**Background**

Crews who survey sewer mains need a tethered inspection crawler: a driven camera carrier that goes in from a manhole and sends back pictures. Pipes are wet, gritty and often flooded, and a crawler stuck underground costs a day's work.

**Goals**

- Work 305 m from the manhole, at 0.3 m/s or more, pulling at least 110 N.
- Hold the camera on the centre line of pipes from 300 to 400 mm bore. The bore is known before launch.
- Look ahead and at any point of the wall, turning the view at 50 degrees a second or faster.
- Show the tether when reversing.
- Light a 400 mm pipe 3 m ahead.
- Be found from the street with the crews' 512 Hz receivers.
- Come back on the tether when dead; the tail must bear a 1,000 N pull.
- Survive 25 mm drops at pipe joints, and a 130 N downward push on camera or lamp without losing the set height.

**Constraints**

- At most 750 mm long in any setting, tether plug included, to turn in a manhole chamber.
- At most 15 kg.
- The same carrier must later enter 152 mm mains on smaller running gear, with loose equipment taken off before launch.
- IP68, at 5 m of water. Crews prove tightness before launch with 0.5 bar inside.
- The tether is given: 7.5 mm thick, twelve cores, of which the eight for power have about 8 ohms each, twist-lock plug. The surface unit gives 72 V for electronics and separate motor and lamp lines, none above 85 V, and 130 W continuous in all, measured at the crawler.
- 150 a year. This is a premium product: reliability comes before cost.
- The maker is a small machining shop with no budget for casting or plastics dies.

**Design reasoning**

**What the pipe asks for**

Two conditions size the carrier. In a round pipe the wheels stand on the flanks, so the camera's height depends on the track as well as the bore. And 305 m of tether must be pulled by a machine that one person lowers down a manhole.

The wheels are 127 mm across and 262 mm wide overall. In a 300 mm pipe their lowest line lies 94 mm below the pipe's centre; in a 400 mm pipe it lies 163 mm below. The camera's axis must cover that range.

**Four wheels, six driven axles**

Tracks would give more contact on a flat floor, but in a round pipe they ride on their edges as wheels do, and grit gets between belt and rollers. I choose wheels with two tyres side by side, steered by driving the sides differently.

The axles stand 89 mm apart. Three 127 mm wheels can't stand in that row, so the middle axles carry only acetal guards. They are driven all the same, ready for a small wheel set. The bare axles span 132 mm and the guard screws 148 mm, which leaves a 152 mm main within reach.

One idler between neighbouring axles would need 66 teeth and be 68 mm across, more than the hull's 53 mm height. Three idlers of 22 teeth between 23-tooth axle gears fit a low, sealed case in each stainless side plate. The gears are hobbed from 42CrMo4 and hardened.

**Pull, speed and a dead crawler**

Each side has a 26 mm gearmotor of 40 W and 62:1, then a 14:35 bevel pair. Two lie side by side in the 53 mm bay; one motor per wheel would not fit.

- Pull: 2 × 4 N m / 0.0635 m = 126 N.
- Speed: π × 0.127 m × 55/60 = 0.37 m/s.
- Power per side: 4 N m × 5.8 rad/s = 23 W, from 48 W of supply.

A worm drive would hold on a slope, but it would also lock a dead crawler in the pipe. I use toothed clutches that open without power. At the 10 N m peak each carries 10/2.5 = 4 N m, against a rating of 5. The price is that there is no brake.

**An aluminium hull**

The hull is milled from aluminium bar. It holds about 0.47 litres of metal, or 1.3 kg. In bronze it would weigh 2.9 kg more, placed low, and add grip, but the crawler would come to 17.1 kg, and 15 kg is a limit. At 14.2 kg the wheels press with 139 N, so 110 N of pull needs a friction of 0.79 on a flat floor and about 0.49 where the tyres wedge in a 300 mm pipe, against 0.66 and 0.4 with bronze. In a 400 mm pipe the aluminium crawler needs 0.64. It needs more under water, which bears part of the weight. So the grip tests must be run at 14.2 kg, and in a flooded pipe too; if the tyres slip below 110 N, their rubber or tread must change.

Bare aluminium would corrode against the wet stainless plates, so the hull is anodised. Bearing seats, pin holes, threads and the ledge that earths the board are finished afterwards and stay bare; threadlocker keeps water out of the threads.

**Axles that bear a drop**

I estimate 750 N on a wheel from a 25 mm drop. The worst place is the outer tread edge, 61 mm outside the side plate's needle bearing. With 20.4 mm between bearings, the inner 6001 then carries 3.0 × 750 = 2,250 N, against 2,360 N static. The hardened 420 axle sees 46 N m / 304 mm³ = 151 MPa at the needle bearing; the notched 12 mm gear seat must be worked out too.

One M8 screw clamps each wheel on the axle's 28 mm flange with about 12 kN. That joint opens at 12 kN × 4.6 mm = 55 N m; the drop gives 750 N × 48 mm = 36 N m. Two pins carry the torque, so nothing has to be pressed onto the axle.

**Setting the camera's height**

A single swinging arm would tip the camera by 42 degrees between 300 and 400 mm pipes. A parallelogram of four 114 mm links keeps it level. A powered lift would need another motor and seal, for a height that is known before launch, so the crew sets it with a spanner.

The axis moves from 88 to 178 mm above the wheels' lowest line. At the bottom the camera's neck lies in a scoop in the hull's nose.

Two M6 screws pinch the rear links between bronze washers: 5.5 kN × 8.8 mm × 4 faces × 0.14 = 27 N m. The raised weight needs 3.4 N m at most and a 130 N push adds 15. Disc springs leave about 4 N m when both screws are backed off half a turn, but grease or a further half turn takes that below 3.4, and the camera can fall on the crew's fingers. Before release the lift needs a catch, released by hand and still to be designed, that carries the weight even with the screws slack. It must hold 18 N m, weight and push together, at any height the crew sets, clear the links where they close to 14 mm, and let go with one hand while the other bears the camera. The model below lacks this catch.

**Seeing every part of the wall**

A fixed wide-angle camera sees the wall only at a slant. I put a 10x zoom module in a head that tilts in a fork, and the fork rolls about the pipe's axis. Slip rings make both motions endless.

Both axes use a 12 mm gearmotor of 0.11 N m:

- Roll: 0.11 × 92/18 = 0.56 N m, rated at 0.5. Fork and head weigh 1.7 kg; 10 mm out of balance needs 0.17 N m, and the seal takes part of the rest.
- Tilt: 0.11 × 72/18 = 0.44 N m, rated at 0.3. The 0.7 kg head needs 0.14 N m even when 20 mm out of balance.

A knock would strip these gearboxes, so each fixed gear is pinched by disc springs and slips. For roll, with rubbing faces at 11.3 and 10.2 mm radius, that is 248 N × 0.2 × 21.5 mm = 1.07 N m. If grease halves the friction, it slips at 0.53, hardly above the rating; tilt, at 11.8 mm, slips at 0.29, under its 0.3. Before release springs or faces must change so that both carry their rating when greased, and when dry still slip before a gearbox strips.

**Lamp and beacon**

The lamp sits above the camera and comes off with one thumb screw. Three LEDs pass their heat through the copper of their board to an aluminium housing. A closed metal housing would smother a 512 Hz coil, so the beacon lies in an open trough under an acetal cover. Camera and lamp plug in blind, on spring pins and sealed contact rings.

**Tether pull and wiring**

The plug must never carry the pull. A wedge grip and two lanyards lead it to a stainless clevis on the tail, while 280 mm of cable lies slack in a bight. Each lanyard takes 500 N on a 6 mm pin in double shear: 500/(2 × 28 mm²) = 9 MPa.

At full electronic load, 0.53 A flows out and 1.23 A returns with the lamp's current, so 72 − 8 × 1.76 = 58 V arrives. A motor at its 2.2 A limit needs 48 + 2 × 8 × 2.2 = 83 V at the surface, under 85 only up to 8.4 ohms a core; the warm tether must be measured. A sleeved seven-core cable loops from deck to camera block and follows the lift.

**Made from bar, built in order**

At 150 a year without dies, nearly everything is milled or turned from bar; links and other thin flat pieces are laser-cut. Only the tyres are moulded, straight onto their hubs. Motors, clutches, bearings, seals, bevel gears, cameras and connectors are bought.

Motors and bevel pinions are built on their brackets and lowered onto dowels. Bevel wheels and idlers follow, then the side plates with axles and gears. Board, tail lead and deck close the hull; lift, camera, lamp and wheels follow, and the tether's grip, the ropes and the axle guards come last. In service a wheel comes off with one screw and the camera with three.

**Check against the brief**

- 305 m: supply met, 58 V arrives; tether drag to be tested.
- Speed: met, 0.37 m/s.
- Pull: the drives give 126 N before losses in the side gears and seals, which may take at most 16 N; those losses and grip on slime are to be tested at 14.2 kg, in a flooded pipe too.
- Camera centred from 300 to 400 mm: met.
- Setting that height safely: missed; with slack screws the camera can fall on the crew's fingers.
- View ahead and of the wall: met, at 60 degrees a second.
- Rear view: a camera with lights is fitted; its picture is to be tested.
- Light at 3 m and beacon range: to be tested.
- Dead recovery: the clutches open, and clevis (four M5 screws, under 400 N each), eyes (5 kN) and grip (4 kN) bear 1,000 N; the lanyards' ropes are to be pull-tested.
- 25 mm drop: to be tested. The inner bearing has 5 % in hand at the tread edge, on an estimated load; above 787 N it must be a stronger one. The lift locks slip at 27/3.4 = 8 g, so the shock on the camera must be worked out.
- 130 N push: the locks hold on paper, 27 N m against 18, but greased they may hold only 13.5, so the missing catch must carry the push too. With the lift low the links lie only 14 mm apart, and a push on the fork's tips loads each pair with about 2,650 N, for which the pivot screws must be worked out. To be tested.
- Length: met, 640 mm with the lift down and the head turned to its longest.
- Mass: met, 14.2 kg against 15, which leaves 0.8 kg for the catch.
- 152 mm mains: to be tested; the small wheels are still to be designed.
- IP68 at 5 m: to be tested. The 0.5 bar charge balances that depth at the shaft seals.
- 0.5 bar inside: the deck's ten screws take 46 N each; leakage to be tested.
- Power: not shown. Steady running takes 96 W for the motors, 7 for the lamp and an estimated 24 for the electronics, 127 W in all against 130. With the electronics at their peak it is 134 W, and the motors may draw 211 W for 3 s. The buyer must say whether the unit gives that; if not, the motors' current limit must come down.
- 150 a year without casting or plastics dies: no such die is needed, but the tyres need a rubber mould; the shop's hours for 150 are still to be worked out.
- Cost: not costed.

design.py (build123d, millimetres) builds the pieces and their assembly, and ends with product, the parts list, where each made piece names the folder of its shop programs. Part 1 of 4:

FILE: design.py
"""Tethered sewer inspection crawler: six driven axles, hand-set lift, roll-and-tilt camera, lamp."""
import math

from build123d import *


# ---- Wheels. z runs outward along an axle, from the hull's side.
TYRE_R, TYRE_W, TREAD_W, RIM_R = 63.5, 32, 21, 39  # 65 Shore A
LUGS, GROOVE_W, GROOVE_DEPTH, TREAD_STAGGER = 20, 5, 4.5, 4
RIB_R, RIB = 40.5, (11, 21)  # round each rim; the tyre is vulcanised over it
AXLE_PITCH = 89
TYRE_Z = 29
HUB_JOINT = TYRE_Z + TYRE_W
HUB_FACE, HUB_WEB, RECESS_R = 96, 73, 14
DISC_R, DISC_T, WHEEL_BOLT_R, WHEEL_BOLTS = 32.5, 3.42, 21, 5
HUB_POCKET, HUB_POCKET_DEPTH, HUB_PILOT_R, HUB_PILOT_L, HUB_BACK = (24.5, 36.5), 29, 8, 6, 28.2
# The bare axles span 132, so that the carrier goes into a 152 mm main on small wheels; these hubs make the wide track
AXLE_D, GEAR_SEAT_D, BEVEL_SEAT_D, AXLE_LAND_D, AXLE_END, AXLE_SCREW, AXLE_THREAD = 15, 12, 10, 18, 31, 8, 15
# Each wheel is clamped flat on its axle's flange, and driven by two pins. At 20 N m its screw pulls 12 kN: the joint stays shut to 55 N m.
AXLE_FLANGE_R, AXLE_FLANGE_Z, AXLE_FILLET, DRIVE_PINS = 14, 28, 0.5, [(0, 11.5), (0, -11.5)]
DRIVE_PIN_D, DRIVE_PIN_L, DRIVE_PIN_SEAT, DRIVE_NOTCH = 4, 10, 3.99, 4.1
HULL_BEARING, SIDE_BEARING, AXLE_SEAL = (28, 8), (26, 10), (24, 4)  # outside and width: 6001, HK2010, DIN 3760
SIDE_RACE, THRUST_WASHER, AXLE_CLIP = (20, 12), (28, 1), (7.15, 8.3, 9.4)  # the same; DIN 471 groove: radius, from, to
GEAR_KEY = (4, 3.5, -0.7, 7.1)  # DIN 6885 seat: width, floor, from, to
KEY_ROOM = 0.3  # over a key

# ---- Hull. The origin lies on the middle axle; y runs to the rear.
HULL_HALF, NOSE, TAIL, HULL_BOTTOM, HULL_TOP = 35, -124, 174, -24.5, 28.5
SCOOP_BACK, SCOOP_HALF, SCOOP_KNEE, SCOOP_FLOOR, SCOOP_FLOOR_HALF = -66, 28.5, 17, -19, 13
BAY_HALF, BAY_FRONT, BAY_REAR, BED, WELL, WELL_FRONT, WELL_HALF = 26.5, -55, 110, -13.5, -19.5, 74, 25
BAY_MID, BAY_L = (BAY_FRONT + BAY_REAR) / 2, BAY_REAR - BAY_FRONT
TAIL_POCKET, TAIL_POCKETS, TAIL_POCKET_DEPTH = (21, 40), [(19.5, 138), (-19.5, 138)], 48  # open below
FLOOR_POCKET, FLOOR_POCKET_Y = (44, 76), -4  # under the motors
POCKET_R = 6.5  # corners of deep pockets
CORD, SEAT_W, SEAT_DEPTH = 1.5, 2, 1.15  # O-ring cord and its groove
FINE_CORD, FINE_SEAT_W, FINE_SEAT_DEPTH = 1, 1.3, 0.8
DECK_T, DECK_REAR, SPIGOT, DECK_BEVEL = 5, 121, 1.5, 1.5
DECK_TOP = HULL_TOP + DECK_T
DECK_LEDGE, DECK_HOLLOW = DECK_TOP - 1.5, (16, 56, 1)  # the screws' ledges; width, length and depth under the camera
DECK_SCREWS = [(s * 31, y) for s in (1, -1) for y in (-45, 5, 55, 105)] + [(0, -61), (0, 116)]
DECK_GLAND_Y = 102
VALVES = [(10.5, 17.5), (-10.5, 17.5)]
NOSE_SCREW = (23, -15.5)  # keeps grit out of a blind thread for attachments
SIDE_HALF, SIDE_T, SIDE_BEVEL, BOSS_R, BOSS_TOP = 120, 11.5, 3.5, 17, 26.6
SIDE_SCREWS = [(x, y) for x in (-75, -25, 25, 75) for y in (20, -20)]
SIDE_PORT = (-33.5, 11)  # grease goes in here, and gas under a charging bell in which the screw is shut
CASE_R, CASE_DEPTH, CASE_SEAL_R = 14.3, 8, 16  # gear case
AXLES = [(k * AXLE_PITCH, 0) for k in (-1, 0, 1)]

# ---- Drive
MODULE, AXLE_TEETH, IDLER_TEETH, BACKLASH = 1, 23, 22, 0.08
GEAR_HUB, GEAR_FROM, GEAR_TO = 1.2, 1.6, 7.2
HULL_SEAT, SIDE_SEAT, RACE_Z = HULL_BEARING[1] - GEAR_HUB, BOSS_TOP - AXLE_SEAL[1], AXLE_CLIP[2] + THRUST_WASHER[1]
AXLE_SHOULDER = RACE_Z + SIDE_RACE[1]
IDLERS = [(s * AXLE_PITCH / 2 + k * MODULE * IDLER_TEETH, 0) for s in (-1, 1) for k in (-1, 0, 1)]
IDLER_PIN_D, IDLER_PIN_SEAT, NEEDLE_D, NEEDLE_W = 6, 5.98, 10, 7  # HK0607
# A middle pin places the side plate lengthwise. The teeth push the pins across the row, onto the flanks of the plate's slots.
IDLER_HOLE, IDLER_SLOTS, IDLER_SOCKET, IDLER_LEAD_IN = IDLERS[2], IDLERS[:2] + IDLERS[3:], 2.3, 0.3
BEVEL_PINION, BEVEL_WHEEL, BEVEL_FACE, BEVEL_BACK, BEVEL_SHIM = 14, 35, 6, 24.5, 0.3
MOTOR_X, MOTOR_D, MOTOR_L, CLUTCH_L = 13.25, 26, 88, 18
MOTOR_SHAFT_L, MOTOR_KEY = 20, (2, 1.8, -18.5, -4.5)
BRACKET_Y, BRACKET_T, BRACKET_TOP, BRACKET_SEAT = 46, 7, 14, 10
CLUTCH_SHOULDER = BRACKET_Y - AXLE_PITCH + BEVEL_BACK + BEVEL_SHIM
GEARHEAD_BOLT_R = 10
CLUTCH_SCREWS = [(10.5, 10.5), (10.5, -10.5)]
SUPPORT_Y, SUPPORT_T, SUPPORT_RIB, SUPPORT_STEP = 70.5, 6, (9, 2.5), (19, 5)
BRACKET_SCREWS = [BRACKET_Y - BRACKET_T / 2, SUPPORT_Y + (SUPPORT_RIB[1] - SUPPORT_T) / 2]
SUPPORT_SCREWS = [(x, SUPPORT_Y - SUPPORT_T / 2) for x in (23.2, -23.2)]
BRACKET_DOWELS = [(x, y) for y in (BRACKET_SCREWS[0], SUPPORT_Y - SUPPORT_T / 2) for x in (MOTOR_X, -MOTOR_X)]
BRACKET_DOWEL_D, BRACKET_DOWEL_SEAT, BRACKET_SOCKET = 4, 3.99, 5
CLUTCH_SHAFT_R, CLUTCH_FLAT, CLUTCH_SHAFT_L = 3, 2.5, 12
# The bevel wheel slides onto a flat, which takes its torque. Its teeth push it against the flat's end, and a set screw keeps it there.
WHEEL_HUB_R, WHEEL_FRONT, WHEEL_BACK, WHEEL_FLAT, SET_SCREW, SET_SCREW_Z = 8, -3.25, 9.5, 4, 4, 0.75
AXLE_FLAT, AXLE_FLAT_END, AXLE_FLAT_LEAD_IN, DRIVE_AXLE_TIP = WHEEL_FLAT - 0.02, MOTOR_X - HULL_HALF + WHEEL_BACK, 0.5, -26
BOARD_T, SPACER_H, LEDGE_Y = 1.6, 2.5, -52.3
BODY_BOARD_Z = BRACKET_TOP + SPACER_H
BODY_BOARD_SCREWS = [(19, BRACKET_Y - BRACKET_T / 2), (-19, BRACKET_Y - BRACKET_T / 2), (0, LEDGE_Y)]

# ---- Tail
REAR_CAMERA_Y, REAR_CAMERA_SIZE, REAR_CAMERA_BEVEL, REAR_WIRE_Y = 163, (46, 22, 13), 3, -3
REAR_CAMERA_SCREWS, REAR_CAMERA_RELIEF = [(17.5, 0), (-17.5, 0)], (28, 4)  # the front lies back between two ribs: width, depth
REAR_EYE, REAR_EYE_Z, REAR_SCREW_SEAT = (24, 8), 7, 7
HINGE_Y, HINGE_DROOP, HINGE_UP, SHELL_HALF, SHELL_R, SHELL_L = 217, 20, 55, 14, 12, 44
SHELL_GAP, STOP_R, STOP_ANGLE, STOP_D, STOP_SEAT = 20, 8.5, 202.5, 4, 3.98
CLEVIS_T, BRIDLE_EYE, LANYARD_EYE, EYE_W, EYE_L, ROPE_STOP_L = 8, (21, 9), (21, -9), 7, 22, 4
CLEVIS_HALF, CLEVIS_H, GLAND_SLOT, CHEEK_L, CHEEK_HALF, EYE_PLAY = 33, 49, 22, 27, 15, 0.2
FLANGE_T = 1  # of the pivot bushes, here and in the lift
EAR_INSIDE, EYE_SLOT = SHELL_HALF + FLANGE_T, EYE_W + 2 * EYE_PLAY
EYE_SPREAD = 13  # the rope eyes lie above and below the hinge screws' heads
CLEVIS_SCREWS = [(x, z) for x in (27, -27) for z in (19.5, -19.5)]
PLUG_L, PLUG_RIBS = 54, (24, 30, 36, 42)
TETHER_D, GRIP_AT, GRIP_L, GRIP_EARS = 7.5, (-9, 428, 6.5), 45, (8, -8)
BALL_R, BALL_BORE_R, BALL_FLAT, BALL_FLOOR, BALL_AT = 21, 9, 18, -7, (137, 296)
BALL_EYES, BALL_EYE_SLANT, BALL_GROOVE, BALL_DRAIN = (0, 90), 110, (6.35, 18), 50  # grooves: width, floor

# ---- Lift: a parallelogram. Pivots are (y, z) on the hull.
LINK_L, LINK_W, LINK_T, LINK_BEVEL, LIFT_ANGLE, LIFT_HIGHEST = 114, 14, 6.35, 1, 60, 70
LINK_PADS, PAD_H = [(14, 44), (62, 100)], 4
FRONT_PIVOT, PIVOT_STEP = (32, 41), (54, 6)
REAR_PIVOT = (FRONT_PIVOT[0] + PIVOT_STEP[0], FRONT_PIVOT[1] + PIVOT_STEP[1])
FRONT_HALF, REAR_HALF, LUG_T = 27, 20, 10
# Each rear link is pinched between two friction washers. Drawn flat by 5.5 kN, the disc springs lock the lift with 27 N m;
# half a turn back they leave 4 N m of drag, against 3.4 N m of weight.
LOCK_D, CLAMP_T, LOCK_SPRINGS_T = 25, 2.28, 2.8
BRACE_AT, BRACE_SIZE, BRACE_SCREWS = 42, (16, 11), (-4, 4)
LIFT_LOWEST = math.degrees(math.asin(LINK_W / math.hypot(*PIVOT_STEP)) - math.atan2(PIVOT_STEP[1], PIVOT_STEP[0]))

# ---- Socket block and lamp. The origin lies on the camera's axis in the block's face; y is up, z ahead.
BLOCK_PIVOT = (34, -13)
BLOCK_REAR_PIVOT = (BLOCK_PIVOT[0] + PIVOT_STEP[1], BLOCK_PIVOT[1] - PIVOT_STEP[0])
BLOCK_T, BLOCK_L, BEAM_BOTTOM, BLOCK_TOP, BLOCK_WAIST, BLOCK_EDGE_R = 23, 88, 25, 46, -55, 2
BLOCK_BACK = [(-FRONT_HALF, -13), (-6, -BLOCK_T, 8), (11, -BLOCK_T, 8), (BEAM_BOTTOM, -37, 8)]  # from the chin up to the beam
SOCKET_R, SOCKET_DEPTH, LOCK_Z, LOCK_ANGLES = 20, 9.5, -5.5, (0, 180, 270)
SOCKET_SEAL_R, SOCKET_SEAL_Z, SOCKET_FLOOR, SOCKET_KEY, KEY_PIN_SEAT = 17, -12.5, -15, (0, 23.3), 2.99
# Camera and lamp mate blind: spring pins meet the rings of a hermetic socket
CONTACT_D, CONTACT_H, CONTACT_THREAD, CONTACT_T, CONTACT_PINS, CONTACT_SEAT, CONTACT_ROOM = 16, 5, 7, 3, 0.5, 1, (12, 6.5)
CONTACT_Z = SOCKET_FLOOR - CONTACT_SEAT + CONTACT_T + CONTACT_PINS + CONTACT_H
CHANNEL, CHANNEL_Z, CHANNEL_FLOOR, BLOCK_GLAND_Y, DROP_Z = (14, 60), -42, 28, 34, -19
LID_T, FOOT_T, FOOT_HALF, FOOT_FRONT, LAMP_PLUG_Z, THUMB_Z, THUMB_WASHER_T = 4, 7.5, 19, -8, -42, -81, 0.5
THUMB_BOSS = (10, 3.5)  # under the lid
LID_SCREWS = [(0, -4.2)] + [(x, z) for x in (14, -14) for z in (-22, -52, -81)]
LAMP_HALF, LAMP_END_R, LAMP_CROWN, LAMP_L, LAMP_Z, BEZEL_T, CAP_T, LAMP_EDGE_R = 41, 17.5, 22, 47, -9, 6, 5, 2
LAMP_LEDS, OPTIC_D = [(-24.5, 2), (0, -1), (24.5, 2)], 18
GLASS_D, GLASS_T, GLASS_SEAT, LENS_PLATE_T = 20, 3, 1.1, 3.42  # the O-rings are squeezed 0.4; under 2 bar the plate gives 0.07
LENS_SCREWS = [(s * x, y) for s in (1, -1) for x, y in ((11, 9.5), (13.5, -7.5))]
LAMP_POCKET, LAMP_POCKET_Y, WIRE_POCKET, WIRE_POCKET_Y, WEB_FRONT, WEB_REAR = (71, 26), 1, (40, 13.5), -3.25, -12, -22
BEZEL_SCREWS, LAMP_BOARD_SCREWS = [(12.3, 0.5), (-12.3, 0.5)], [(12, -7.5), (-12, -7.5)]
CAP_SCREWS = [(s * x, y) for s in (1, -1) for x, y in ((30, 6), (26, -9))]
FOOT_SCREWS, LAMP_WIRE_Y = [(x, z) for x in (14.5, -14.5) for z in (-24, -42)], -7
# The sonde lies along the pipe in an open trough, under a plastic cover and before a plastic cap: no metal closes round its coil.
COVER_HALF, COVER_LIP_Y, TROUGH_HALF, TROUGH_FLOOR, TROUGH_FRONT = 21, 17.5, 25, 7, -14
SONDE_D, SONDE_L, SONDE_Z, SONDE_STEM_Z = 10, 30, -31.5, -42

# ---- Camera. z runs ahead from the block's face, y along the tilt axis.
ROLL_ANGLE, TILT_ANGLE = 19, 14
CAMERA_R, NECK_R, NECK_FLARE_R, NECK_KNEE, COLLAR_R = 41, 28, 33, 33, 26.5
FLUTES, FLUTE, FLUTE_FLOOR, NECK_FLAT = [(6, 39), (-6, 39)], (5, 46), 26.4, 28.5
COLLAR_END, BARREL_START, BARREL_END, ARM_END, TILT_Z = 11, 70, 109, 210, 181
BARREL_BORE_R, BARREL_SCREW_Z, BARREL_SCREWS = 38, 78, range(30, 390, 60)
HUB_GROOVE, FORK_GROOVE, SLEEVE_GROOVE = (36.8, 86, 88.2), (36.8, 103, 105.2), (12.2, 71, 72.3)  # O-rings: radius, from, to
SLEEVE_BORE, SLEEVE_D, ROLL_WASHER_D, ROLL_WASHER_SEAT = 26, 30, 47, 0.7
HUB_END, ROLL_BEARINGS, ROLL_MOTOR_Z, SPINDLE_END = 99, (75.5, 92), 104, 110
CLIP_GROOVE, ROLL_GEAR_Z, ROLL_WEB_Z, ROLL_NUT_Z, ROLL_PILOT_D = (11.95, 1.3), 102, 104.2, 106, 20  # DIN 471: radius, width
FINE_MODULE, PINION_TEETH, ROLL_TEETH, TILT_TEETH, FINE_BACKLASH = 0.5, 18, 92, 72, 0.05
ROLL_CENTRES = FINE_MODULE * (PINION_TEETH + ROLL_TEETH) / 2
TILT_CENTRES = FINE_MODULE * (PINION_TEETH + TILT_TEETH) / 2
PINION_Z, PINION_W, SHELF_T, SMALL_MOTOR_L, SMALL_SHAFT_R, SMALL_SHAFT_FLAT = 3.3, 2.5, 1.5, 27, 1.5, 1
SMALL_MOTOR_SCREWS, MOUNT_SCREWS = [(0, 4.5), (0, -4.5)], [(26, 15), (26, -15)]
FORK_START, FORK_POCKET_R, FORK_WALL, FORK_PILOT_R = 90, 34.5, 122, 35
FORK_SCREW_Z, FORK_SCREWS, FORK_SCREW_SUNK, ROLL_POCKETS = 95, (45, 90, 150, 210, 270, 315), 0.2, (0, 120, 180, 240)
FORK_FLOOR, FORK_LEDGE, FORK_GAP, FORK_ROOT_R, FORK_HOLLOW, FORK_SCALLOP_R = 129.5, 139, 25, 8, 54, 20
PURGE_Z, PURGE_ANGLE = 119, 62  # the camera is charged through this port, under the same bell
CAMERA_BOARD_SCREWS = [(28, 0), (-28, 0)]
TILT_WIRE_Y, TIP_WIRE, TIP_STEM = -31, (12.5, 29.5), 5
HOME_PROBE, HOME_Z, PROBE_D, PROBE_L = (-13, 29), -18, 5, 12  # a magnet in the head passes it when the camera looks ahead
TRUNNION_R, TRUNNION_SEAT, TRUNNION_FACE, TRUNNION_BOLT_R, TRUNNION_PLUG_L = 7.5, 36, 38.3, 11.3, 3
# An O-ring shuts the wet mouth of the arm's bore; the bore is wider outside it, so that the ring goes in clear of the wire way.
TRUNNION_GROOVE, TRUNNION_STEP_R, TRUNNION_STEP = (6.7, 25.4, 26.7), 8, 27.7
TILT_BLOCK, TILT_BLOCK_BACK, TILT_PIN_D, TILT_PIN_BORE, TILT_PIN_SEAT = (16, 8.5), 8, 8, 8.1, 4.5
TILT_FLOAT = 0.25  # between the head's upper cheek and the tilt block
TIP_SCREWS, TIP_LIGHT_Y, SHIM_T, GUARD_T, GUARD_BEVEL = [(18.5, 29.5), (-18.5, 29.5)], 30.5, 1.52, 7, 3.2
HEAD_HALF, HEAD_SIDE, HEAD_BACK_R, HEAD_FRONT, FACE_Z = 24.5, 37, 44, 23, 37
HEAD_POCKET, HEAD_FLOOR, HEAD_BOSS = (64, 37), -26, 15.5
TRUNNION_END, TILT_GEAR_Y, TILT_WEB_Y, TILT_BEARING_Y, TILT_RING_Y, TILT_SEAL_W = 13.5, 12.7, 14.2, 16.3, 18, 3
TILT_PILOT_D, TILT_THREAD, TILT_SCREW_Y, TILT_SCREW_RELIEF, TILT_SCREW_END, TILT_SCREW_KEY = 10, (8, 0.5), 12.3, 14.6, 17.8, 5
TILT_MOTOR_Y = PINION_Z - TILT_GEAR_Y
TILT_LEAD_Y = 11.1  # the slip ring's hollow shaft brings its wires out past the trunnion's end
FRAME_T, FRAME_SCREWS, FRAME_DOWEL_D, FRAME_DOWELS = 3, [(-22, 8), (-22, -1)], 4, [(-25, 14), (-25, -7)]
ZOOM_Y = 4.3  # of the module's body
ZOOM_SCREWS = [(10, ZOOM_Y), (-10, ZOOM_Y)]
FACE_SCREWS = [(x, y) for x in (22, -22) for y in (21.5, -21.5)]
FACE_RECESSES = [((3.6, 19), [(35.2, 0), (-35.2, 0)], 10), ((5.5, 9), [(29, -14), (-29, -14)], 5)]  # size, places, depth
RING_R, BEZEL_R, WINDOW_R = 23.2, 19, 15
RING_BORE_R, RING_LEDGE_R, RING_SEAT, RING_FLOOR, RING_SEAL_Z, RING_WIRE_X = 17.35, 21.9, 33.4, 31, 35, -18.5
WINDOW_Z, WINDOW_T, WINDOW_SEAL_R, WINDOW_THREAD = 34.5, 2, 14.1, 30.5
BEZEL_BACK, BEZEL_SLOT = HEAD_FRONT - SPIGOT, 3.2  # four slots take a 3 mm face spanner from behind, with the face plate off

CLEARANCE = {1.6: 1.8, 2: 2.4, 2.5: 2.9, 3: 3.4, 4: 4.5, 5: 5.5, 6: 6.6, 8: 9}  # ISO 273, medium
COUNTERBORE = {2: 4.4, 3: 6.4}  # an ISO 4762 head has more room than its shank
EDGE_BREAK = 0.3  # of turned rims that a hand meets
TIGHT, GLUE = 0.01, 0.02  # a bearing's seat (M7) lies under size, a drawn cup's (N6) twice as far; the gap for retaining compound
SLIDE, END_FLOAT = 0.02, 0.1  # off a shaft (g6) that hubs and inner rings slide onto; of an axle between its bearings
SLOT_PLAY, SLOT_RUN = 0.06, 1  # one pin of a row has a reamed hole; the others have slots, so much wider and longer than the pin


# ---- Turned sections: (radius, z) round the section, with the size of a chamfer as a third number.
def grooved(radius, groove):
    """The four corners of a groove (radius, from, to) in a round face."""
    root, start, end = groove
    return [(radius, start), (root, start), (root, end), (radius, end)]


SHAFT_R, SEAT_R, BEVEL_SEAT_R, SPINDLE_R, TRUNNION_LAND_R = ((d - SLIDE) / 2 for d in (AXLE_D, GEAR_SEAT_D, BEVEL_SEAT_D, 25, 2 * TRUNNION_R))
# An axle goes in from outside. Its gear bears inward on the ball bearing, and its circlip outward on a thrust washer.
AXLE_OUTER = [(SEAT_R, -HULL_SEAT, 0.5), (SEAT_R, GEAR_TO), (SHAFT_R, GEAR_TO, 0.2), *grooved(SHAFT_R, AXLE_CLIP), (SHAFT_R, AXLE_SHOULDER),
              (AXLE_LAND_D / 2, AXLE_SHOULDER, 0.5), (AXLE_LAND_D / 2, AXLE_FLANGE_Z), (AXLE_FLANGE_R - SLIDE, AXLE_FLANGE_Z),
              (AXLE_FLANGE_R - SLIDE, AXLE_END, 0.4), (0, AXLE_END)]
STUB_AXLE = [(0, -HULL_SEAT), *AXLE_OUTER]
DRIVE_AXLE = [(0, DRIVE_AXLE_TIP), (BEVEL_SEAT_R, DRIVE_AXLE_TIP, 0.8), (BEVEL_SEAT_R, -HULL_SEAT), *AXLE_OUTER]
AXLE_GEAR_R, IDLER_R = MODULE * (AXLE_TEETH / 2 + 1), MODULE * (IDLER_TEETH / 2 + 1)
AXLE_GEAR = [(GEAR_SEAT_D / 2, GEAR_HUB, 0.3), (7.4, GEAR_HUB), (7.4, GEAR_FROM), (AXLE_GEAR_R, GEAR_FROM), (AXLE_GEAR_R, GEAR_TO),
             (GEAR_SEAT_D / 2, GEAR_TO, 0.4)]
IDLER = [(NEEDLE_D / 2 - TIGHT, 0.2, 0.3), (6.5, 0.2), (6.5, GEAR_FROM), (IDLER_R, GEAR_FROM), (IDLER_R, GEAR_TO), (6.5, GEAR_TO),
         (6.5, CASE_DEPTH - 0.2), (NEEDLE_D / 2 - TIGHT, CASE_DEPTH - 0.2, 0.3)]
INNER_RIM, OUTER_RIM = ([(RIM_R, z), (RIM_R, z + RIB[0]), (RIB_R, z + RIB[0] + 1), (RIB_R, z + RIB[1] - 1), (RIM_R, z + RIB[1]), (RIM_R, z + TYRE_W)]
                        for z in (TYRE_Z, HUB_JOINT))
INNER_HUB = [(BOSS_R + 0.7, 13, 0.5), (24, 13, 0.5), (24, 22), (32, 22, 1), (32, TYRE_Z), *INNER_RIM, (HUB_PILOT_R, HUB_JOINT, 0.6),
             (HUB_PILOT_R, AXLE_END), (AXLE_FLANGE_R, AXLE_END), (AXLE_FLANGE_R, HUB_BACK, 0.4), (BOSS_R + 0.7, HUB_BACK)]
OUTER_HUB = [(CLEARANCE[AXLE_SCREW] / 2, HUB_JOINT - HUB_PILOT_L), (HUB_PILOT_R - 0.03, HUB_JOINT - HUB_PILOT_L, 0.8), (HUB_PILOT_R - 0.03, HUB_JOINT),
             *OUTER_RIM, (DISC_R + 1.2, HUB_FACE), (DISC_R + 0.3, HUB_FACE, EDGE_BREAK), (DISC_R + 0.3, HUB_FACE - DISC_T),
             (RECESS_R, HUB_FACE - DISC_T), (RECESS_R, HUB_WEB), (CLEARANCE[AXLE_SCREW] / 2, HUB_WEB)]
GUARD_END = AXLE_END + 2
AXLE_GUARD = [(BOSS_R + 0.7, 12.5, 0.5), (25, 12.5), (25, 23), (20.5, 27.5), (20.5, GUARD_END, 3), (CLEARANCE[AXLE_SCREW] / 2, GUARD_END),
              (CLEARANCE[AXLE_SCREW] / 2, AXLE_END), (AXLE_FLANGE_R + 0.1, AXLE_END), (AXLE_FLANGE_R + 0.1, HUB_BACK, 0.5), (BOSS_R + 0.7, HUB_BACK)]
THUMB_SCREW = [(0, -14.8), (2.5, -14.8, 0.6), (2.5, -3), (1.9, -3), (1.9, 0), (5, 0, 0.4), (5, 25.5), (8.5, 25.5, 0.8),
               (8.5, 34.5, 0.8), (0, 34.5)]
NOSE_GROOVE = (SOCKET_SEAL_R - 1.2, SOCKET_SEAL_Z - SEAT_W / 2, SOCKET_SEAL_Z + SEAT_W / 2)  # radius, from, to
CAMERA_COLLAR = [(9, SOCKET_FLOOR + 0.3, 0.5), (SOCKET_SEAL_R - 0.05, SOCKET_FLOOR + 0.3, 0.3), (SOCKET_SEAL_R - 0.05, NOSE_GROOVE[1]),
                 NOSE_GROOVE[:2], NOSE_GROOVE[::2], (SOCKET_SEAL_R - 0.05, NOSE_GROOVE[2]), (SOCKET_SEAL_R - 0.05, -SOCKET_DEPTH),
                 (SOCKET_R - SLIDE, -SOCKET_DEPTH, 0.6), (SOCKET_R - SLIDE, 0), (COLLAR_R, 0, 0.4),
                 (COLLAR_R, COLLAR_END), (24.3, COLLAR_END), (24.3, COLLAR_END + 2.2), (25, COLLAR_END + 2.2), (25, 19, 0.7),
                 (21, 19, 0.5), (21, 8), (17, 8), (17, CONTACT_Z + CONTACT_THREAD), (4, CONTACT_Z + CONTACT_THREAD), (4, CONTACT_Z), (9, CONTACT_Z)]
NECK_END = BARREL_START - 0.5
CAMERA_BASE = [(25.5, COLLAR_END, 0.3), (NECK_R, COLLAR_END, 0.5), (NECK_R, NECK_KNEE), (NECK_FLARE_R, NECK_END, EDGE_BREAK), (SLEEVE_BORE / 2, NECK_END),
               *grooved(SLEEVE_BORE / 2, SLEEVE_GROOVE), (SLEEVE_BORE / 2, ROLL_BEARINGS[0] - 1), (SPINDLE_R, ROLL_BEARINGS[0] - 0.2), (SPINDLE_R, HUB_END),
               (CLIP_GROOVE[0], HUB_END), (CLIP_GROOVE[0], HUB_END + CLIP_GROOVE[1]), (SPINDLE_R, HUB_END + CLIP_GROOVE[1]),
               (SPINDLE_R, ROLL_GEAR_Z, 0.3), (ROLL_PILOT_D / 2 - SLIDE, ROLL_GEAR_Z), (ROLL_PILOT_D / 2 - SLIDE, SPINDLE_END, 0.7),
               (6.25, SPINDLE_END, 0.4), (6.25, 88), (5, 88), (5, 62), (24, 62), (24, 23), (25, 23), (25, 13.5), (25.5, 13.5)]
ROLL_SLEEVE = [(SLEEVE_BORE / 2 - TIGHT, NECK_END, 0.6), (SLEEVE_D / 2, NECK_END), (SLEEVE_D / 2, ROLL_BEARINGS[0], 0.6),
               (SLEEVE_BORE / 2 - TIGHT, ROLL_BEARINGS[0])]
ROLL_SEAT_R, SKIRT_R = (37 - TIGHT) / 2, BARREL_BORE_R - 0.04  # bearings 6805; hub and fork, under the barrel
ROLL_HUB = [(ROLL_SEAT_R, BARREL_START + ROLL_WASHER_SEAT, 0.3), (ROLL_WASHER_D / 2 + 0.1, BARREL_START + ROLL_WASHER_SEAT),
            (ROLL_WASHER_D / 2 + 0.1, BARREL_START), (SKIRT_R, BARREL_START, 0.5), *grooved(SKIRT_R, HUB_GROOVE), (SKIRT_R, FORK_START),
            (FORK_PILOT_R - 0.03, FORK_START), (FORK_PILOT_R - 0.03, HUB_END, 0.3),
            (ROLL_SEAT_R, HUB_END, 0.4), (ROLL_SEAT_R, ROLL_BEARINGS[1]), (16.8, ROLL_BEARINGS[1]), (16.8, ROLL_BEARINGS[0] + 7),
            (ROLL_SEAT_R, ROLL_BEARINGS[0] + 7)]
# The fork's skirt is screwed onto the hub's pilot, against its shoulder. The barrel only seals and covers that joint.
# It goes on last, from behind: its taper leads over both O-rings, and its screw holes stop short of them.
BARREL = [(BARREL_BORE_R, BARREL_START, 0.6), (CAMERA_R, BARREL_START, 1.5), (CAMERA_R, BARREL_END - 0.2, 0.3), (38.6, BARREL_END - 0.2),
          (BARREL_BORE_R, BARREL_END - 2.2)]
ROLL_GEAR_R, TILT_GEAR_R, PINION_R = (FINE_MODULE * (n / 2 + 1) for n in (ROLL_TEETH, TILT_TEETH, PINION_TEETH))
# Both fixed gears are slip clutches: disc springs pinch them, and a knock on the head turns them at the drives' peak torque.
# The roll nut is run flush with the spindle's end; the tilt screw seats on the trunnion's.
ROLL_GEAR = [(ROLL_PILOT_D / 2, ROLL_GEAR_Z, 0.4), (20, ROLL_GEAR_Z, 0.5), (20, SPINDLE_END - 3), (ROLL_GEAR_R, SPINDLE_END - 3),
             (ROLL_GEAR_R, SPINDLE_END), (18, SPINDLE_END), (18, ROLL_WEB_Z), (ROLL_PILOT_D / 2, ROLL_WEB_Z)]
TILT_GEAR = [(TILT_PILOT_D / 2, TILT_WEB_Y), (10.3, TILT_WEB_Y), (10.3, TILT_GEAR_Y, 0.3), (TILT_GEAR_R, TILT_GEAR_Y), (TILT_GEAR_R, TILT_GEAR_Y + PINION_W),
             (9.3, TILT_GEAR_Y + PINION_W), (9.3, TILT_BEARING_Y - 0.3), (7.6, TILT_BEARING_Y - 0.3), (7.3, TILT_BEARING_Y), (TILT_PILOT_D / 2, TILT_BEARING_Y)]
TILT_SCREW = [(TILT_SCREW_KEY / 2, TILT_SCREW_Y), (6.5, TILT_SCREW_Y), (6.5, TRUNNION_END), (3.6, TRUNNION_END), (3.6, TILT_SCREW_RELIEF),
              (TILT_THREAD[0] / 2, TILT_SCREW_RELIEF), (TILT_THREAD[0] / 2, TILT_SCREW_END, 0.3), (TILT_SCREW_KEY / 2, TILT_SCREW_END)]
PINION = [(SMALL_SHAFT_FLAT, 0), (PINION_R, 0), (PINION_R, PINION_W), (SMALL_SHAFT_FLAT, PINION_W)]
FORK = [(FORK_PILOT_R, FORK_START, 0.4), (SKIRT_R, FORK_START, 0.4), *grooved(SKIRT_R, FORK_GROOVE), (SKIRT_R, BARREL_END), (CAMERA_R, BARREL_END, 0.4),
        (CAMERA_R, ARM_END), (0, ARM_END), (0, FORK_WALL), (FORK_POCKET_R, FORK_WALL), (FORK_POCKET_R, HUB_END + 1), (FORK_PILOT_R, HUB_END + 0.5)]
TRUNNION = [(TILT_THREAD[0] / 2, TRUNNION_END), (TILT_PILOT_D / 2 - SLIDE, TRUNNION_END, 0.2), (TILT_PILOT_D / 2 - SLIDE, TILT_BEARING_Y + 0.3),
            (SEAT_R, TILT_BEARING_Y + 0.3, 0.4), (SEAT_R, TILT_BEARING_Y + 5), (TRUNNION_LAND_R, TILT_BEARING_Y + 5, 0.5),
            *grooved(TRUNNION_LAND_R, TRUNNION_GROOVE), (TRUNNION_LAND_R, TRUNNION_STEP + 0.1), (TRUNNION_STEP_R - SLIDE, TRUNNION_STEP + 0.6),
            (TRUNNION_STEP_R - SLIDE, TRUNNION_SEAT), (14.5, TRUNNION_SEAT), (14.5, TRUNNION_FACE), (5, TRUNNION_FACE), (5, 34), (TILT_THREAD[0] / 2, 33)]
RING_GROOVE = (RING_SEAL_Z - FINE_SEAT_W / 2, RING_SEAL_Z + FINE_SEAT_W / 2)
BEZEL_GROOVE_R, RING_GROOVE_R = RING_BORE_R - FINE_SEAT_DEPTH, RING_R - FINE_SEAT_DEPTH
WINDOW_BEZEL = [(11, BEZEL_BACK, 0.3), (14, BEZEL_BACK, 0.7), (14, RING_FLOOR - 2), (13.3, RING_FLOOR - 2), (13.3, RING_FLOOR), (15, RING_FLOOR),
                (15, 32.2), (RING_BORE_R - 0.05, RING_SEAT), (RING_BORE_R - 0.05, RING_GROOVE[0]), *[(BEZEL_GROOVE_R, z) for z in RING_GROOVE],
                (RING_BORE_R - 0.05, RING_GROOVE[1]), (RING_BORE_R - 0.05, FACE_Z), (BEZEL_R, FACE_Z), (BEZEL_R, FACE_Z + 1.5, 1),
                (WINDOW_THREAD / 2, FACE_Z + 1.5), (WINDOW_THREAD / 2, WINDOW_Z + 1), (WINDOW_R, WINDOW_Z + 1), (WINDOW_R, WINDOW_Z),
                (12.5, WINDOW_Z), (11.5, 32), (11, RING_FLOOR)]
LIGHT_RING = [(RING_BORE_R, RING_SEAT), (RING_R - 0.1, RING_SEAT, 0.2), (RING_R - 0.1, RING_GROOVE[0]), *[(RING_GROOVE_R, z) for z in RING_GROOVE],
              (RING_R - 0.1, RING_GROOVE[1]), (RING_R - 0.1, FACE_Z - 0.05), (RING_BORE_R, FACE_Z - 0.05, 0.3)]

BELOW, ABOVE = (Align.CENTER, Align.CENTER, Align.MAX), (Align.CENTER, Align.CENTER, Align.MIN)


# ---------------------------------------------------------------- sketches and features
def polar(radius, angle):
    return radius * math.cos(math.radians(angle)), radius * math.sin(math.radians(angle))


def bolt_circle(radius, count, start=0):
    return [polar(radius, start + k * 360 / count) for k in range(count)]


def both_sides(half):
    """A symmetric outline from its right half."""
    return [*half, *[(-p[0], *p[1:]) for p in reversed(half)]]


def chamfered(section):
    """The corners of a section, with its chamfers worked in."""
    corners = []
    for k, p in enumerate(section):
        for q in (section[k - 1], section[(k + 1) % len(section)]) if len(p) > 2 else ():
            share = p[2] / math.dist(p[:2], q[:2])
            corners.append((p[0] + (q[0] - p[0]) * share, p[1] + (q[1] - p[1]) * share))
        if len(p) == 2:
            corners.append(p)
    return corners


def outline(plane, corners):
    """A polygon; a third number rounds that corner."""
    turn = sum(p[0] * q[1] - q[0] * p[1] for p, q in zip(corners, [*corners[1:], corners[0]]))
    with BuildSketch(plane) as sketch:
        Polygon(*[p[:2] for p in corners[::1 if turn > 0 else -1]], align=None)
        for p in corners:
            if len(p) > 2:
                fillet(sketch.vertices().sort_by_distance((p[0], p[1], 0))[0], p[2])
    return sketch.sketch


def rounded(plane, size, radius, at=((0, 0),), grow=0):
    """Rectangles with round corners, or slots, grown all round by so much."""
    width, height, radius = size[0] + 2 * grow, size[1] + 2 * grow, radius + grow
    with BuildSketch(plane) as sketch:
        with Locations(*at):
            if 2 * radius > min(width, height) - 0.001:
                SlotOverall(max(width, height), min(width, height), rotation=0 if width > height else 90)
            else:
                RectangleRounded(width, height, radius)
    return sketch.sketch


def d_shape(radius, flat):
    with BuildSketch() as sketch:
        Circle(radius)
        split(bisect_by=Plane.XZ.offset(flat), keep=Keep.BOTTOM)
    return sketch.sketch


def section(profile):
    return outline(Plane.XZ, chamfered(profile))


def level(y):
    """The plane at height y of a piece whose z runs ahead; its sketches are in (x, z), and its normal points down."""
    return Plane.XZ.offset(-y)


def radial(angle, radius, z):
    """A place on a round piece, looking outward."""
    return Rot(0, 0, angle) * Pos(radius, 0, z) * Rot(0, 90, 0)


def spots(plane, points, flip=False):
    """Places on a plane, looking along its normal or against it."""
    return [plane.location * Pos(*p) * Rot(180 * flip, 0, 0) for p in points]


def flanks(half, points):
    """Places (y, z) on both sides of a piece, looking outward."""
    return spots(Plane.YZ.offset(half), points) + spots(Plane.YZ.offset(-half), points, True)


def holes(places, diameter, depth, lead_in=0):
    with Locations(*places):
        Cylinder(diameter / 2, depth, align=BELOW, mode=Mode.SUBTRACT)
        if lead_in:
            Cone(diameter / 2, diameter / 2 + lead_in, lead_in, align=BELOW, mode=Mode.SUBTRACT)


def countersunk(places, thread, depth, sunk=0):
    """Clearance holes for ISO 10642 heads."""
    holes(places, CLEARANCE[thread], depth, (2.24 * thread - CLEARANCE[thread]) / 2 + sunk)


def pin_slots(plane, points, pin, depth, lead_in=0):
    """Slots along the plane's x, so deep along its normal."""
    size = (pin + SLOT_RUN, pin + SLOT_PLAY)
    extrude(rounded(plane, size, size[1] / 2, points), depth, mode=Mode.SUBTRACT)
    if lead_in:
        extrude(rounded(plane, size, size[1] / 2, points, lead_in), math.copysign(lead_in, depth), taper=45, mode=Mode.SUBTRACT)


def flank(module, teeth, backlash):
    """(radius, half the tooth's angle) from the root to the tip of a 20 degree involute."""
    pitch, involute = module * teeth / 2, lambda a: math.tan(a) - a
    base, root, tip = pitch * math.cos(math.radians(20)), pitch - 1.25 * module, pitch + module
    at_base = (math.pi * module / 2 - backlash) / (2 * pitch) + involute(math.radians(20))
    start = max(base, root)
    radii = [root] * (root < base) + [start, (start + tip) / 2, tip]
    return [(r, math.degrees(at_base - involute(math.acos(min(base / r, 1))))) for r in radii]


def tooth_edges(rising, falling):
    edges = [Edge.make_three_point_arc(*rising[-3:]), Edge.make_line(rising[-1], falling[-1]), Edge.make_three_point_arc(*falling[-3:])]
    return edges + [Edge.make_line(*side[:2]) for side in (rising, falling) if len(side) > 3]


def gear_outline(module, teeth, backlash):
    shape, edges = flank(module, teeth, backlash), []
    for k in range(teeth):
        rising, falling = ([polar(r, k * 360 / teeth + s * a) for r, a in shape] for s in (-1, 1))
        edges += [*tooth_edges(rising, falling), Edge.make_line(falling[0], polar(shape[0][0], (k + 1) * 360 / teeth - shape[0][1]))]
    return Face(Wire(edges))


def cut_teeth(module, teeth, backlash):
    extrude(gear_outline(module, teeth, backlash), 2 * SPINDLE_END, both=True, mode=Mode.INTERSECT)


def key_seat(width, floor, start, end):
    return extrude(rounded(Plane.YZ.offset(floor), (width, end - start), width / 2, [(0, (start + end) / 2)]), width, mode=Mode.PRIVATE)


def keyway(width, floor, *_):
    """Width and outer radius of the way in a hub."""
    return width, floor + width + KEY_ROOM


def cut_keyway(seat):
    width, radius = keyway(*seat)
    Box(radius, width, 2 * HUB_FACE, align=(Align.MIN, Align.CENTER, Align.CENTER), mode=Mode.SUBTRACT)


def turned(profile):
    with BuildPart() as piece:
        revolve(section(profile), Axis.Z)
    return piece.part


def lamp_outline(z):
    """Round ends, a flat underside and a crowned top."""
    x, rise = LAMP_HALF - LAMP_END_R, LAMP_CROWN - LAMP_END_R
    dx, y = polar(LAMP_END_R, 90 - 2 * math.degrees(math.atan2(rise, x)))
    with BuildSketch(Plane.XY.offset(z)) as sketch:
        with BuildLine():
            Line((-x, -LAMP_END_R), (x, -LAMP_END_R))
            ThreePointArc((x, -LAMP_END_R), (LAMP_HALF, 0), (x + dx, y))
            ThreePointArc((x + dx, y), (0, LAMP_CROWN), (-x - dx, y))
            ThreePointArc((-x - dx, y), (-LAMP_HALF, 0), (-x, -LAMP_END_R))
        make_face()
    return sketch.sketch


def block_plan(y, inset=0):
    nose = (FRONT_HALF - inset, 0, 4) if inset else (FRONT_HALF, 0)
    return outline(level(y), both_sides([nose, (FRONT_HALF - inset, BLOCK_WAIST + 4, 2),
                                         (REAR_HALF, BLOCK_WAIST - 1, POCKET_R), (REAR_HALF, -BLOCK_L, 3)]))


def trough(z, play=0):
    """The dovetail in the lamp's crown."""
    return outline(Plane.XY.offset(z), both_sides([(TROUGH_HALF - play, TROUGH_FLOOR + play, 3.5), (COVER_HALF - play, COVER_LIP_Y),
                                                   (COVER_HALF - play, LAMP_CROWN + 1)]))


def tilt_block_outline(z, face, play=0):
    half, back = TILT_BLOCK[0] / 2 - play, FORK_GAP + TILT_BLOCK[1]
    return outline(Plane.XY.offset(z), both_sides([(half, face), (half, back, 4.2)]))


def ball_eyes(radius):
    return [Rot(0, 0, a) * Rot(0, BALL_EYE_SLANT, 0) * Pos(0, 0, radius) for a in BALL_EYES]

# ---------------------------------------------------------------- hull and drive
def make_hull():
    with BuildPart() as hull:
        extrude(outline(Plane.YZ, [(NOSE, HULL_BOTTOM + 2), (NOSE + 2, HULL_BOTTOM), (TAIL, HULL_BOTTOM), (TAIL, HULL_TOP),
                                   (NOSE + 34, HULL_TOP), (NOSE + 6, HULL_TOP - 2), (NOSE, HULL_TOP - 8)]), HULL_HALF, both=True)
        extrude(outline(Plane.XY, chamfered(both_sides([(HULL_HALF, NOSE, 3), (HULL_HALF, TAIL, 2)]))), HULL_TOP, both=True, mode=Mode.INTERSECT)
        # the scoop takes the camera's neck when the lift is down
        scoop = both_sides([(SCOOP_FLOOR_HALF, SCOOP_FLOOR, 8.5), (SCOOP_HALF, SCOOP_KNEE, 20), (SCOOP_HALF, HULL_TOP + 1)])
        extrude(outline(level(SCOOP_BACK), scoop), SCOOP_BACK - NOSE, mode=Mode.SUBTRACT)
        top, bay = Plane.XY.offset(HULL_TOP), (2 * BAY_HALF, BAY_L)
        extrude(rounded(top, bay, POCKET_R, [(0, BAY_MID)]), BRACKET_TOP - HULL_TOP, mode=Mode.SUBTRACT)
        # a ledge in the front wall carries the board
        bed = both_sides([(3.5, LEDGE_Y + 3, 2), (11, BAY_FRONT, POCKET_R), (BAY_HALF, BAY_FRONT, POCKET_R),
                          (BAY_HALF, WELL_FRONT - 1.5, POCKET_R), (WELL_HALF, WELL_FRONT + 1.5), (WELL_HALF, BAY_REAR, POCKET_R)])
        extrude(outline(top, bed), BED - HULL_TOP, mode=Mode.SUBTRACT)
        extrude(rounded(top, (2 * WELL_HALF, BAY_REAR - WELL_FRONT), POCKET_R, [(0, (BAY_REAR + WELL_FRONT) / 2)]), WELL - HULL_TOP, mode=Mode.SUBTRACT)
        extrude(rounded(top, FLOOR_POCKET, POCKET_R, [(0, FLOOR_POCKET_Y)]), WELL - HULL_TOP, mode=Mode.SUBTRACT)
        extrude(rounded(top, bay, POCKET_R, [(0, BAY_MID)], SEAT_W - 0.1), -SEAT_DEPTH, mode=Mode.SUBTRACT)
        holes(spots(top, DECK_SCREWS + [(x, REAR_CAMERA_Y) for x, _ in REAR_CAMERA_SCREWS]), 3, 8.5)
        holes(spots(top, [(0, REAR_CAMERA_Y + REAR_WIRE_Y)]), 7, HULL_TOP)
        extrude(rounded(Plane.XY.offset(HULL_BOTTOM), TAIL_POCKET, POCKET_R, TAIL_POCKETS), TAIL_POCKET_DEPTH, mode=Mode.SUBTRACT)
        holes([Pos(0, y, BED) for y in BRACKET_SCREWS], 4, 8.8)
        holes(spots(Plane.XY.offset(BED), SUPPORT_SCREWS), 3, 8.5)
        holes(spots(Plane.XY.offset(BED), BRACKET_DOWELS), BRACKET_DOWEL_SEAT, 4.5)
        holes([Pos(0, LEDGE_Y, BRACKET_TOP)], 2.5, 7)
        holes(flanks(HULL_HALF, AXLES), HULL_BEARING[0] - TIGHT, HULL_SEAT, 0.4)
        holes(flanks(HULL_HALF, AXLES), 20, HULL_SEAT + 0.2)
        holes(flanks(HULL_HALF, AXLES[2:]), 17, HULL_HALF - WELL_HALF)
        holes(flanks(HULL_HALF, IDLERS), IDLER_PIN_SEAT, 4.5, 0.3)
        holes(flanks(HULL_HALF, SIDE_SCREWS), 4, 6.7)
        holes(spots(level(SCOOP_BACK), VALVES), 8, BAY_FRONT - SCOOP_BACK)
        holes(spots(level(NOSE), [NOSE_SCREW]), 5, 13, 2.7)
        holes(spots(level(TAIL), CLEVIS_SCREWS, True), 5, 11)
        holes(spots(level(TAIL), [(0, 0)], True), 10.5, TAIL - BAY_REAR)
        holes(spots(level(TAIL), [(0, 0)], True), 12, 11)
    return hull.part


def make_side_plate():
    with BuildPart() as plate:
        extrude(outline(Plane.XY, chamfered(both_sides([(SIDE_HALF, HULL_BOTTOM - 0.5, 5), (SIDE_HALF, HULL_TOP, 6)]))), SIDE_T)
        chamfer(plate.edges().group_by(Axis.Z)[-1].sort_by(Axis.Y)[-1], SIDE_BEVEL)
        with Locations(*AXLES):
            Cylinder(BOSS_R, BOSS_TOP, align=ABOVE)
        train = (2 * AXLE_PITCH, 0)
        extrude(rounded(Plane.XY, train, 0, grow=CASE_R), CASE_DEPTH, mode=Mode.SUBTRACT)
        groove = rounded(Plane.XY, train, 0, grow=CASE_SEAL_R + SEAT_W / 2) - rounded(Plane.XY, train, 0, grow=CASE_SEAL_R - SEAT_W / 2)
        extrude(groove, SEAT_DEPTH, mode=Mode.SUBTRACT)
        holes(spots(Plane.XY, AXLES, True), THRUST_WASHER[0] + 0.3, RACE_Z + 2 * END_FLOAT)
        holes(spots(Plane.XY, AXLES, True), SIDE_BEARING[0] - 2 * TIGHT, SIDE_SEAT)
        holes(spots(Plane.XY.offset(CASE_DEPTH), [IDLER_HOLE], True), IDLER_PIN_D, IDLER_SOCKET, IDLER_LEAD_IN)
        pin_slots(Plane.XY.offset(CASE_DEPTH), IDLER_SLOTS, IDLER_PIN_D, IDLER_SOCKET, IDLER_LEAD_IN)
        holes(spots(Plane.XY.offset(BOSS_TOP), AXLES), *AXLE_SEAL, 0.5)
        countersunk(spots(Plane.XY.offset(SIDE_T), SIDE_SCREWS), 4, SIDE_T)
        holes([Pos(*SIDE_PORT, SIDE_T)], 3, SIDE_T - CASE_DEPTH)
    return plate.part


def make_deck():
    with BuildPart() as deck:
        underside = Plane.XY.offset(HULL_TOP)
        extrude(rounded(underside, (2 * HULL_HALF, DECK_REAR - SCOOP_BACK), 4, [(0, (DECK_REAR + SCOOP_BACK) / 2)]), DECK_T)
        extrude(rounded(underside, (2 * BAY_HALF, BAY_L), POCKET_R, [(0, BAY_MID)], -0.1), -SPIGOT)
        for s in (1, -1):
            with Locations((s * HULL_HALF, 0, DECK_LEDGE)):
                Box(2 * (HULL_HALF - FRONT_HALF), 2 * TAIL, DECK_T, align=ABOVE, mode=Mode.SUBTRACT)
        width, length, depth = DECK_HOLLOW
        extrude(rounded(Plane.XY.offset(DECK_TOP), (width, 2 * length), 4.2, [(0, SCOOP_BACK)]), -depth, mode=Mode.SUBTRACT)
        extrude(outline(Plane.YZ, [(SCOOP_BACK, DECK_TOP - DECK_BEVEL), (SCOOP_BACK + DECK_BEVEL, DECK_TOP), (SCOOP_BACK, DECK_TOP)]),
                HULL_HALF, both=True, mode=Mode.SUBTRACT)
        for (y, z), half, across in ((FRONT_PIVOT, FRONT_HALF, LINK_W), (REAR_PIVOT, REAR_HALF, LOCK_D)):
            with BuildSketch(Plane.YZ.offset(half - LUG_T), Plane.YZ.offset(-half)):
                with Locations((y, z)):
                    Circle(across / 2)
                    Rectangle(across, z - DECK_TOP, align=(Align.CENTER, Align.MAX))
            extrude(amount=LUG_T)
        holes(flanks(FRONT_HALF, [FRONT_PIVOT]), 5, LUG_T)
        holes(flanks(REAR_HALF, [REAR_PIVOT]), 6, LUG_T)
        holes(spots(Plane.XY.offset(DECK_TOP), DECK_SCREWS), CLEARANCE[3], DECK_T)
        holes(spots(Plane.XY.offset(DECK_TOP), DECK_SCREWS), COUNTERBORE[3], 3)
        holes([Pos(0, DECK_GLAND_Y, DECK_TOP)], 10, DECK_T + SPIGOT)
    return deck.part


def make_motor_bracket():
    with BuildPart() as bracket:
        half = BAY_HALF - 0.1
        extrude(outline(Plane.XY, both_sides([(half, BED, 1), (half, BRACKET_TOP, 1), (7.5, BRACKET_TOP), (4.5, BRACKET_SEAT, 2)])), BRACKET_T)
        for s in (1, -1):
            holes([Pos(s * MOTOR_X, 0, BRACKET_T)], 12, BRACKET_T, 0.3)
            countersunk(spots(Plane.XY, [(s * MOTOR_X + x, y) for x, y in bolt_circle(GEARHEAD_BOLT_R, 3, 90)], True), 2.5, BRACKET_T)
            holes(spots(Plane.XY, [(s * (MOTOR_X + x), y) for x, y in CLUTCH_SCREWS], True), 2, BRACKET_T)
        holes(spots(level(BRACKET_SEAT), [(0, BRACKET_T / 2)], True), CLEARANCE[4], BRACKET_SEAT - BED)
        holes(spots(level(BRACKET_TOP), [(x, BRACKET_T / 2) for x, _ in BODY_BOARD_SCREWS[:2]], True), 2.5, 5.5)
        holes(spots(level(BED), [(MOTOR_X, BRACKET_T / 2)]), BRACKET_DOWEL_D, BRACKET_SOCKET)
        pin_slots(level(BED), [(-MOTOR_X, BRACKET_T / 2)], BRACKET_DOWEL_D, -BRACKET_SOCKET)
    return bracket.part


def make_pinion_bracket():  # carries the bevel pinions beside their mesh
    with BuildPart() as bracket:
        half = BAY_HALF - 0.1
        extrude(outline(Plane.XY, both_sides([(half, BED, 1), (half, SUPPORT_STEP[1]), (*SUPPORT_STEP, 2),
                                              (SUPPORT_STEP[0] - 3, BRACKET_SEAT, 2)])), SUPPORT_T)
        extrude(outline(Plane.XY, both_sides([(SUPPORT_RIB[0] / 2, BED), (SUPPORT_RIB[0] / 2, BRACKET_SEAT)])), -SUPPORT_RIB[1])
        holes([Pos(s * MOTOR_X, 0, SUPPORT_T) for s in (1, -1)], 12, SUPPORT_T, 0.3)
        holes(spots(level(BRACKET_SEAT), [(0, SUPPORT_Y - BRACKET_SCREWS[1])], True), CLEARANCE[4], BRACKET_SEAT - BED)
        holes(spots(level(BED), [(x, SUPPORT_T / 2) for x, _ in SUPPORT_SCREWS]), CLEARANCE[3], SUPPORT_STEP[1] - BED)
        holes(spots(level(BED), [(MOTOR_X, SUPPORT_T / 2)]), BRACKET_DOWEL_D, BRACKET_SOCKET)
        pin_slots(level(BED), [(-MOTOR_X, SUPPORT_T / 2)], BRACKET_DOWEL_D, -BRACKET_SOCKET)
    return bracket.part


def axle(profile, flat=None):
    with BuildPart() as shaft:
        revolve(section(profile), Axis.Z)
        fillet(shaft.edges().filter_by(GeomType.CIRCLE).sort_by_distance((0, 0, AXLE_FLANGE_Z))[0], AXLE_FILLET)
        add(key_seat(*GEAR_KEY), mode=Mode.SUBTRACT)
        for _, y in DRIVE_PINS:
            notch = rounded(Plane.XY.offset(AXLE_END), (DRIVE_NOTCH, abs(y) + DRIVE_NOTCH), DRIVE_NOTCH / 2, [(0, 1.5 * y)])
            extrude(notch, AXLE_FLANGE_Z - AXLE_END, mode=Mode.SUBTRACT)
        holes([Pos(0, 0, AXLE_END)], AXLE_SCREW, AXLE_THREAD)
        if flat:
            cut = [(flat - AXLE_FLAT_LEAD_IN, DRIVE_AXLE_TIP), (flat, DRIVE_AXLE_TIP + AXLE_FLAT_LEAD_IN), (flat, AXLE_FLAT_END),
                   (SEAT_R, AXLE_FLAT_END), (SEAT_R, DRIVE_AXLE_TIP)]
            extrude(outline(Plane.YZ, cut), SEAT_R, both=True, mode=Mode.SUBTRACT)
    return shaft.part


def make_stub_axle():
    return axle(STUB_AXLE)


def make_drive_axle():
    return axle(DRIVE_AXLE, AXLE_FLAT)


def make_axle_gear():
    with BuildPart() as gear:
        revolve(section(AXLE_GEAR), Axis.Z)
        cut_teeth(MODULE, AXLE_TEETH, BACKLASH)
        cut_keyway(GEAR_KEY)
    return gear.part


def make_idler():
    with BuildPart() as gear:
        revolve(section(IDLER), Axis.Z)
        cut_teeth(MODULE, IDLER_TEETH, BACKLASH)
    return gear.part


def make_body_board():
    with BuildPart() as board:
        extrude(outline(Plane.XY, both_sides([(5, BAY_FRONT + 0.1, 1), (5, -26, 2), (25, -26, 2), (25, 59, 2)])), BOARD_T)
        holes(spots(Plane.XY.offset(BOARD_T), BODY_BOARD_SCREWS), 2.7, BOARD_T)
    return board.part


# ---------------------------------------------------------------- wheels
def make_tyre():
    with BuildPart() as tyre:
        wall, floor, rim = 45, TYRE_R - GROOVE_DEPTH, [(r, z - TYRE_Z) for r, z in reversed(INNER_RIM)]
        revolve(outline(Plane.XZ, [(TYRE_R, 0), (TYRE_R, TREAD_W, 6), (wall + 2, TYRE_W, 3), *rim]), Axis.Z)
        groove = [(floor, -1), (TYRE_R + 1, -1), (TYRE_R + 1, TYRE_W + 1), (wall - 1.5, TYRE_W + 1), (wall, TYRE_W - 2), (floor, TREAD_W - 2)]
        cutter = extrude(outline(Plane.XZ, groove), GROOVE_W / 2, both=True, mode=Mode.PRIVATE)
        with PolarLocations(0, LUGS, 180 / LUGS):
            add(cutter, mode=Mode.SUBTRACT)
    return tyre.part


def hub_pocket():
    with BuildSketch(Plane.XY.offset(HUB_JOINT)) as sketch:
        Circle(HUB_POCKET[1])
        Circle(HUB_POCKET[0], mode=Mode.SUBTRACT)
    return sketch.sketch


def make_inner_hub():
    with BuildPart() as hub:
        revolve(section(INNER_HUB), Axis.Z)
        extrude(hub_pocket(), -HUB_POCKET_DEPTH, mode=Mode.SUBTRACT)
        holes(spots(Plane.XY.offset(HUB_BACK), DRIVE_PINS, True), DRIVE_PIN_SEAT, DRIVE_PIN_L + 0.5)
        holes(spots(Plane.XY.offset(HUB_JOINT), bolt_circle(WHEEL_BOLT_R, WHEEL_BOLTS)), 4, 13)
    return hub.part


def make_outer_hub():
    with BuildPart() as hub:
        revolve(section(OUTER_HUB), Axis.Z)
        extrude(hub_pocket(), HUB_POCKET_DEPTH, mode=Mode.SUBTRACT)
        holes(spots(Plane.XY.offset(HUB_JOINT), bolt_circle(WHEEL_BOLT_R, WHEEL_BOLTS), True), CLEARANCE[4], TYRE_W)
    return hub.part


def make_wheel_disc():
    with BuildPart() as disc:
        Cylinder(DISC_R, DISC_T, align=ABOVE)
        holes([Pos(0, 0, DISC_T)], 2 * RECESS_R, DISC_T)
        countersunk(spots(Plane.XY.offset(DISC_T), bolt_circle(WHEEL_BOLT_R, WHEEL_BOLTS)), 4, DISC_T)
    return disc.part


def make_axle_guard():
    return turned(AXLE_GUARD)
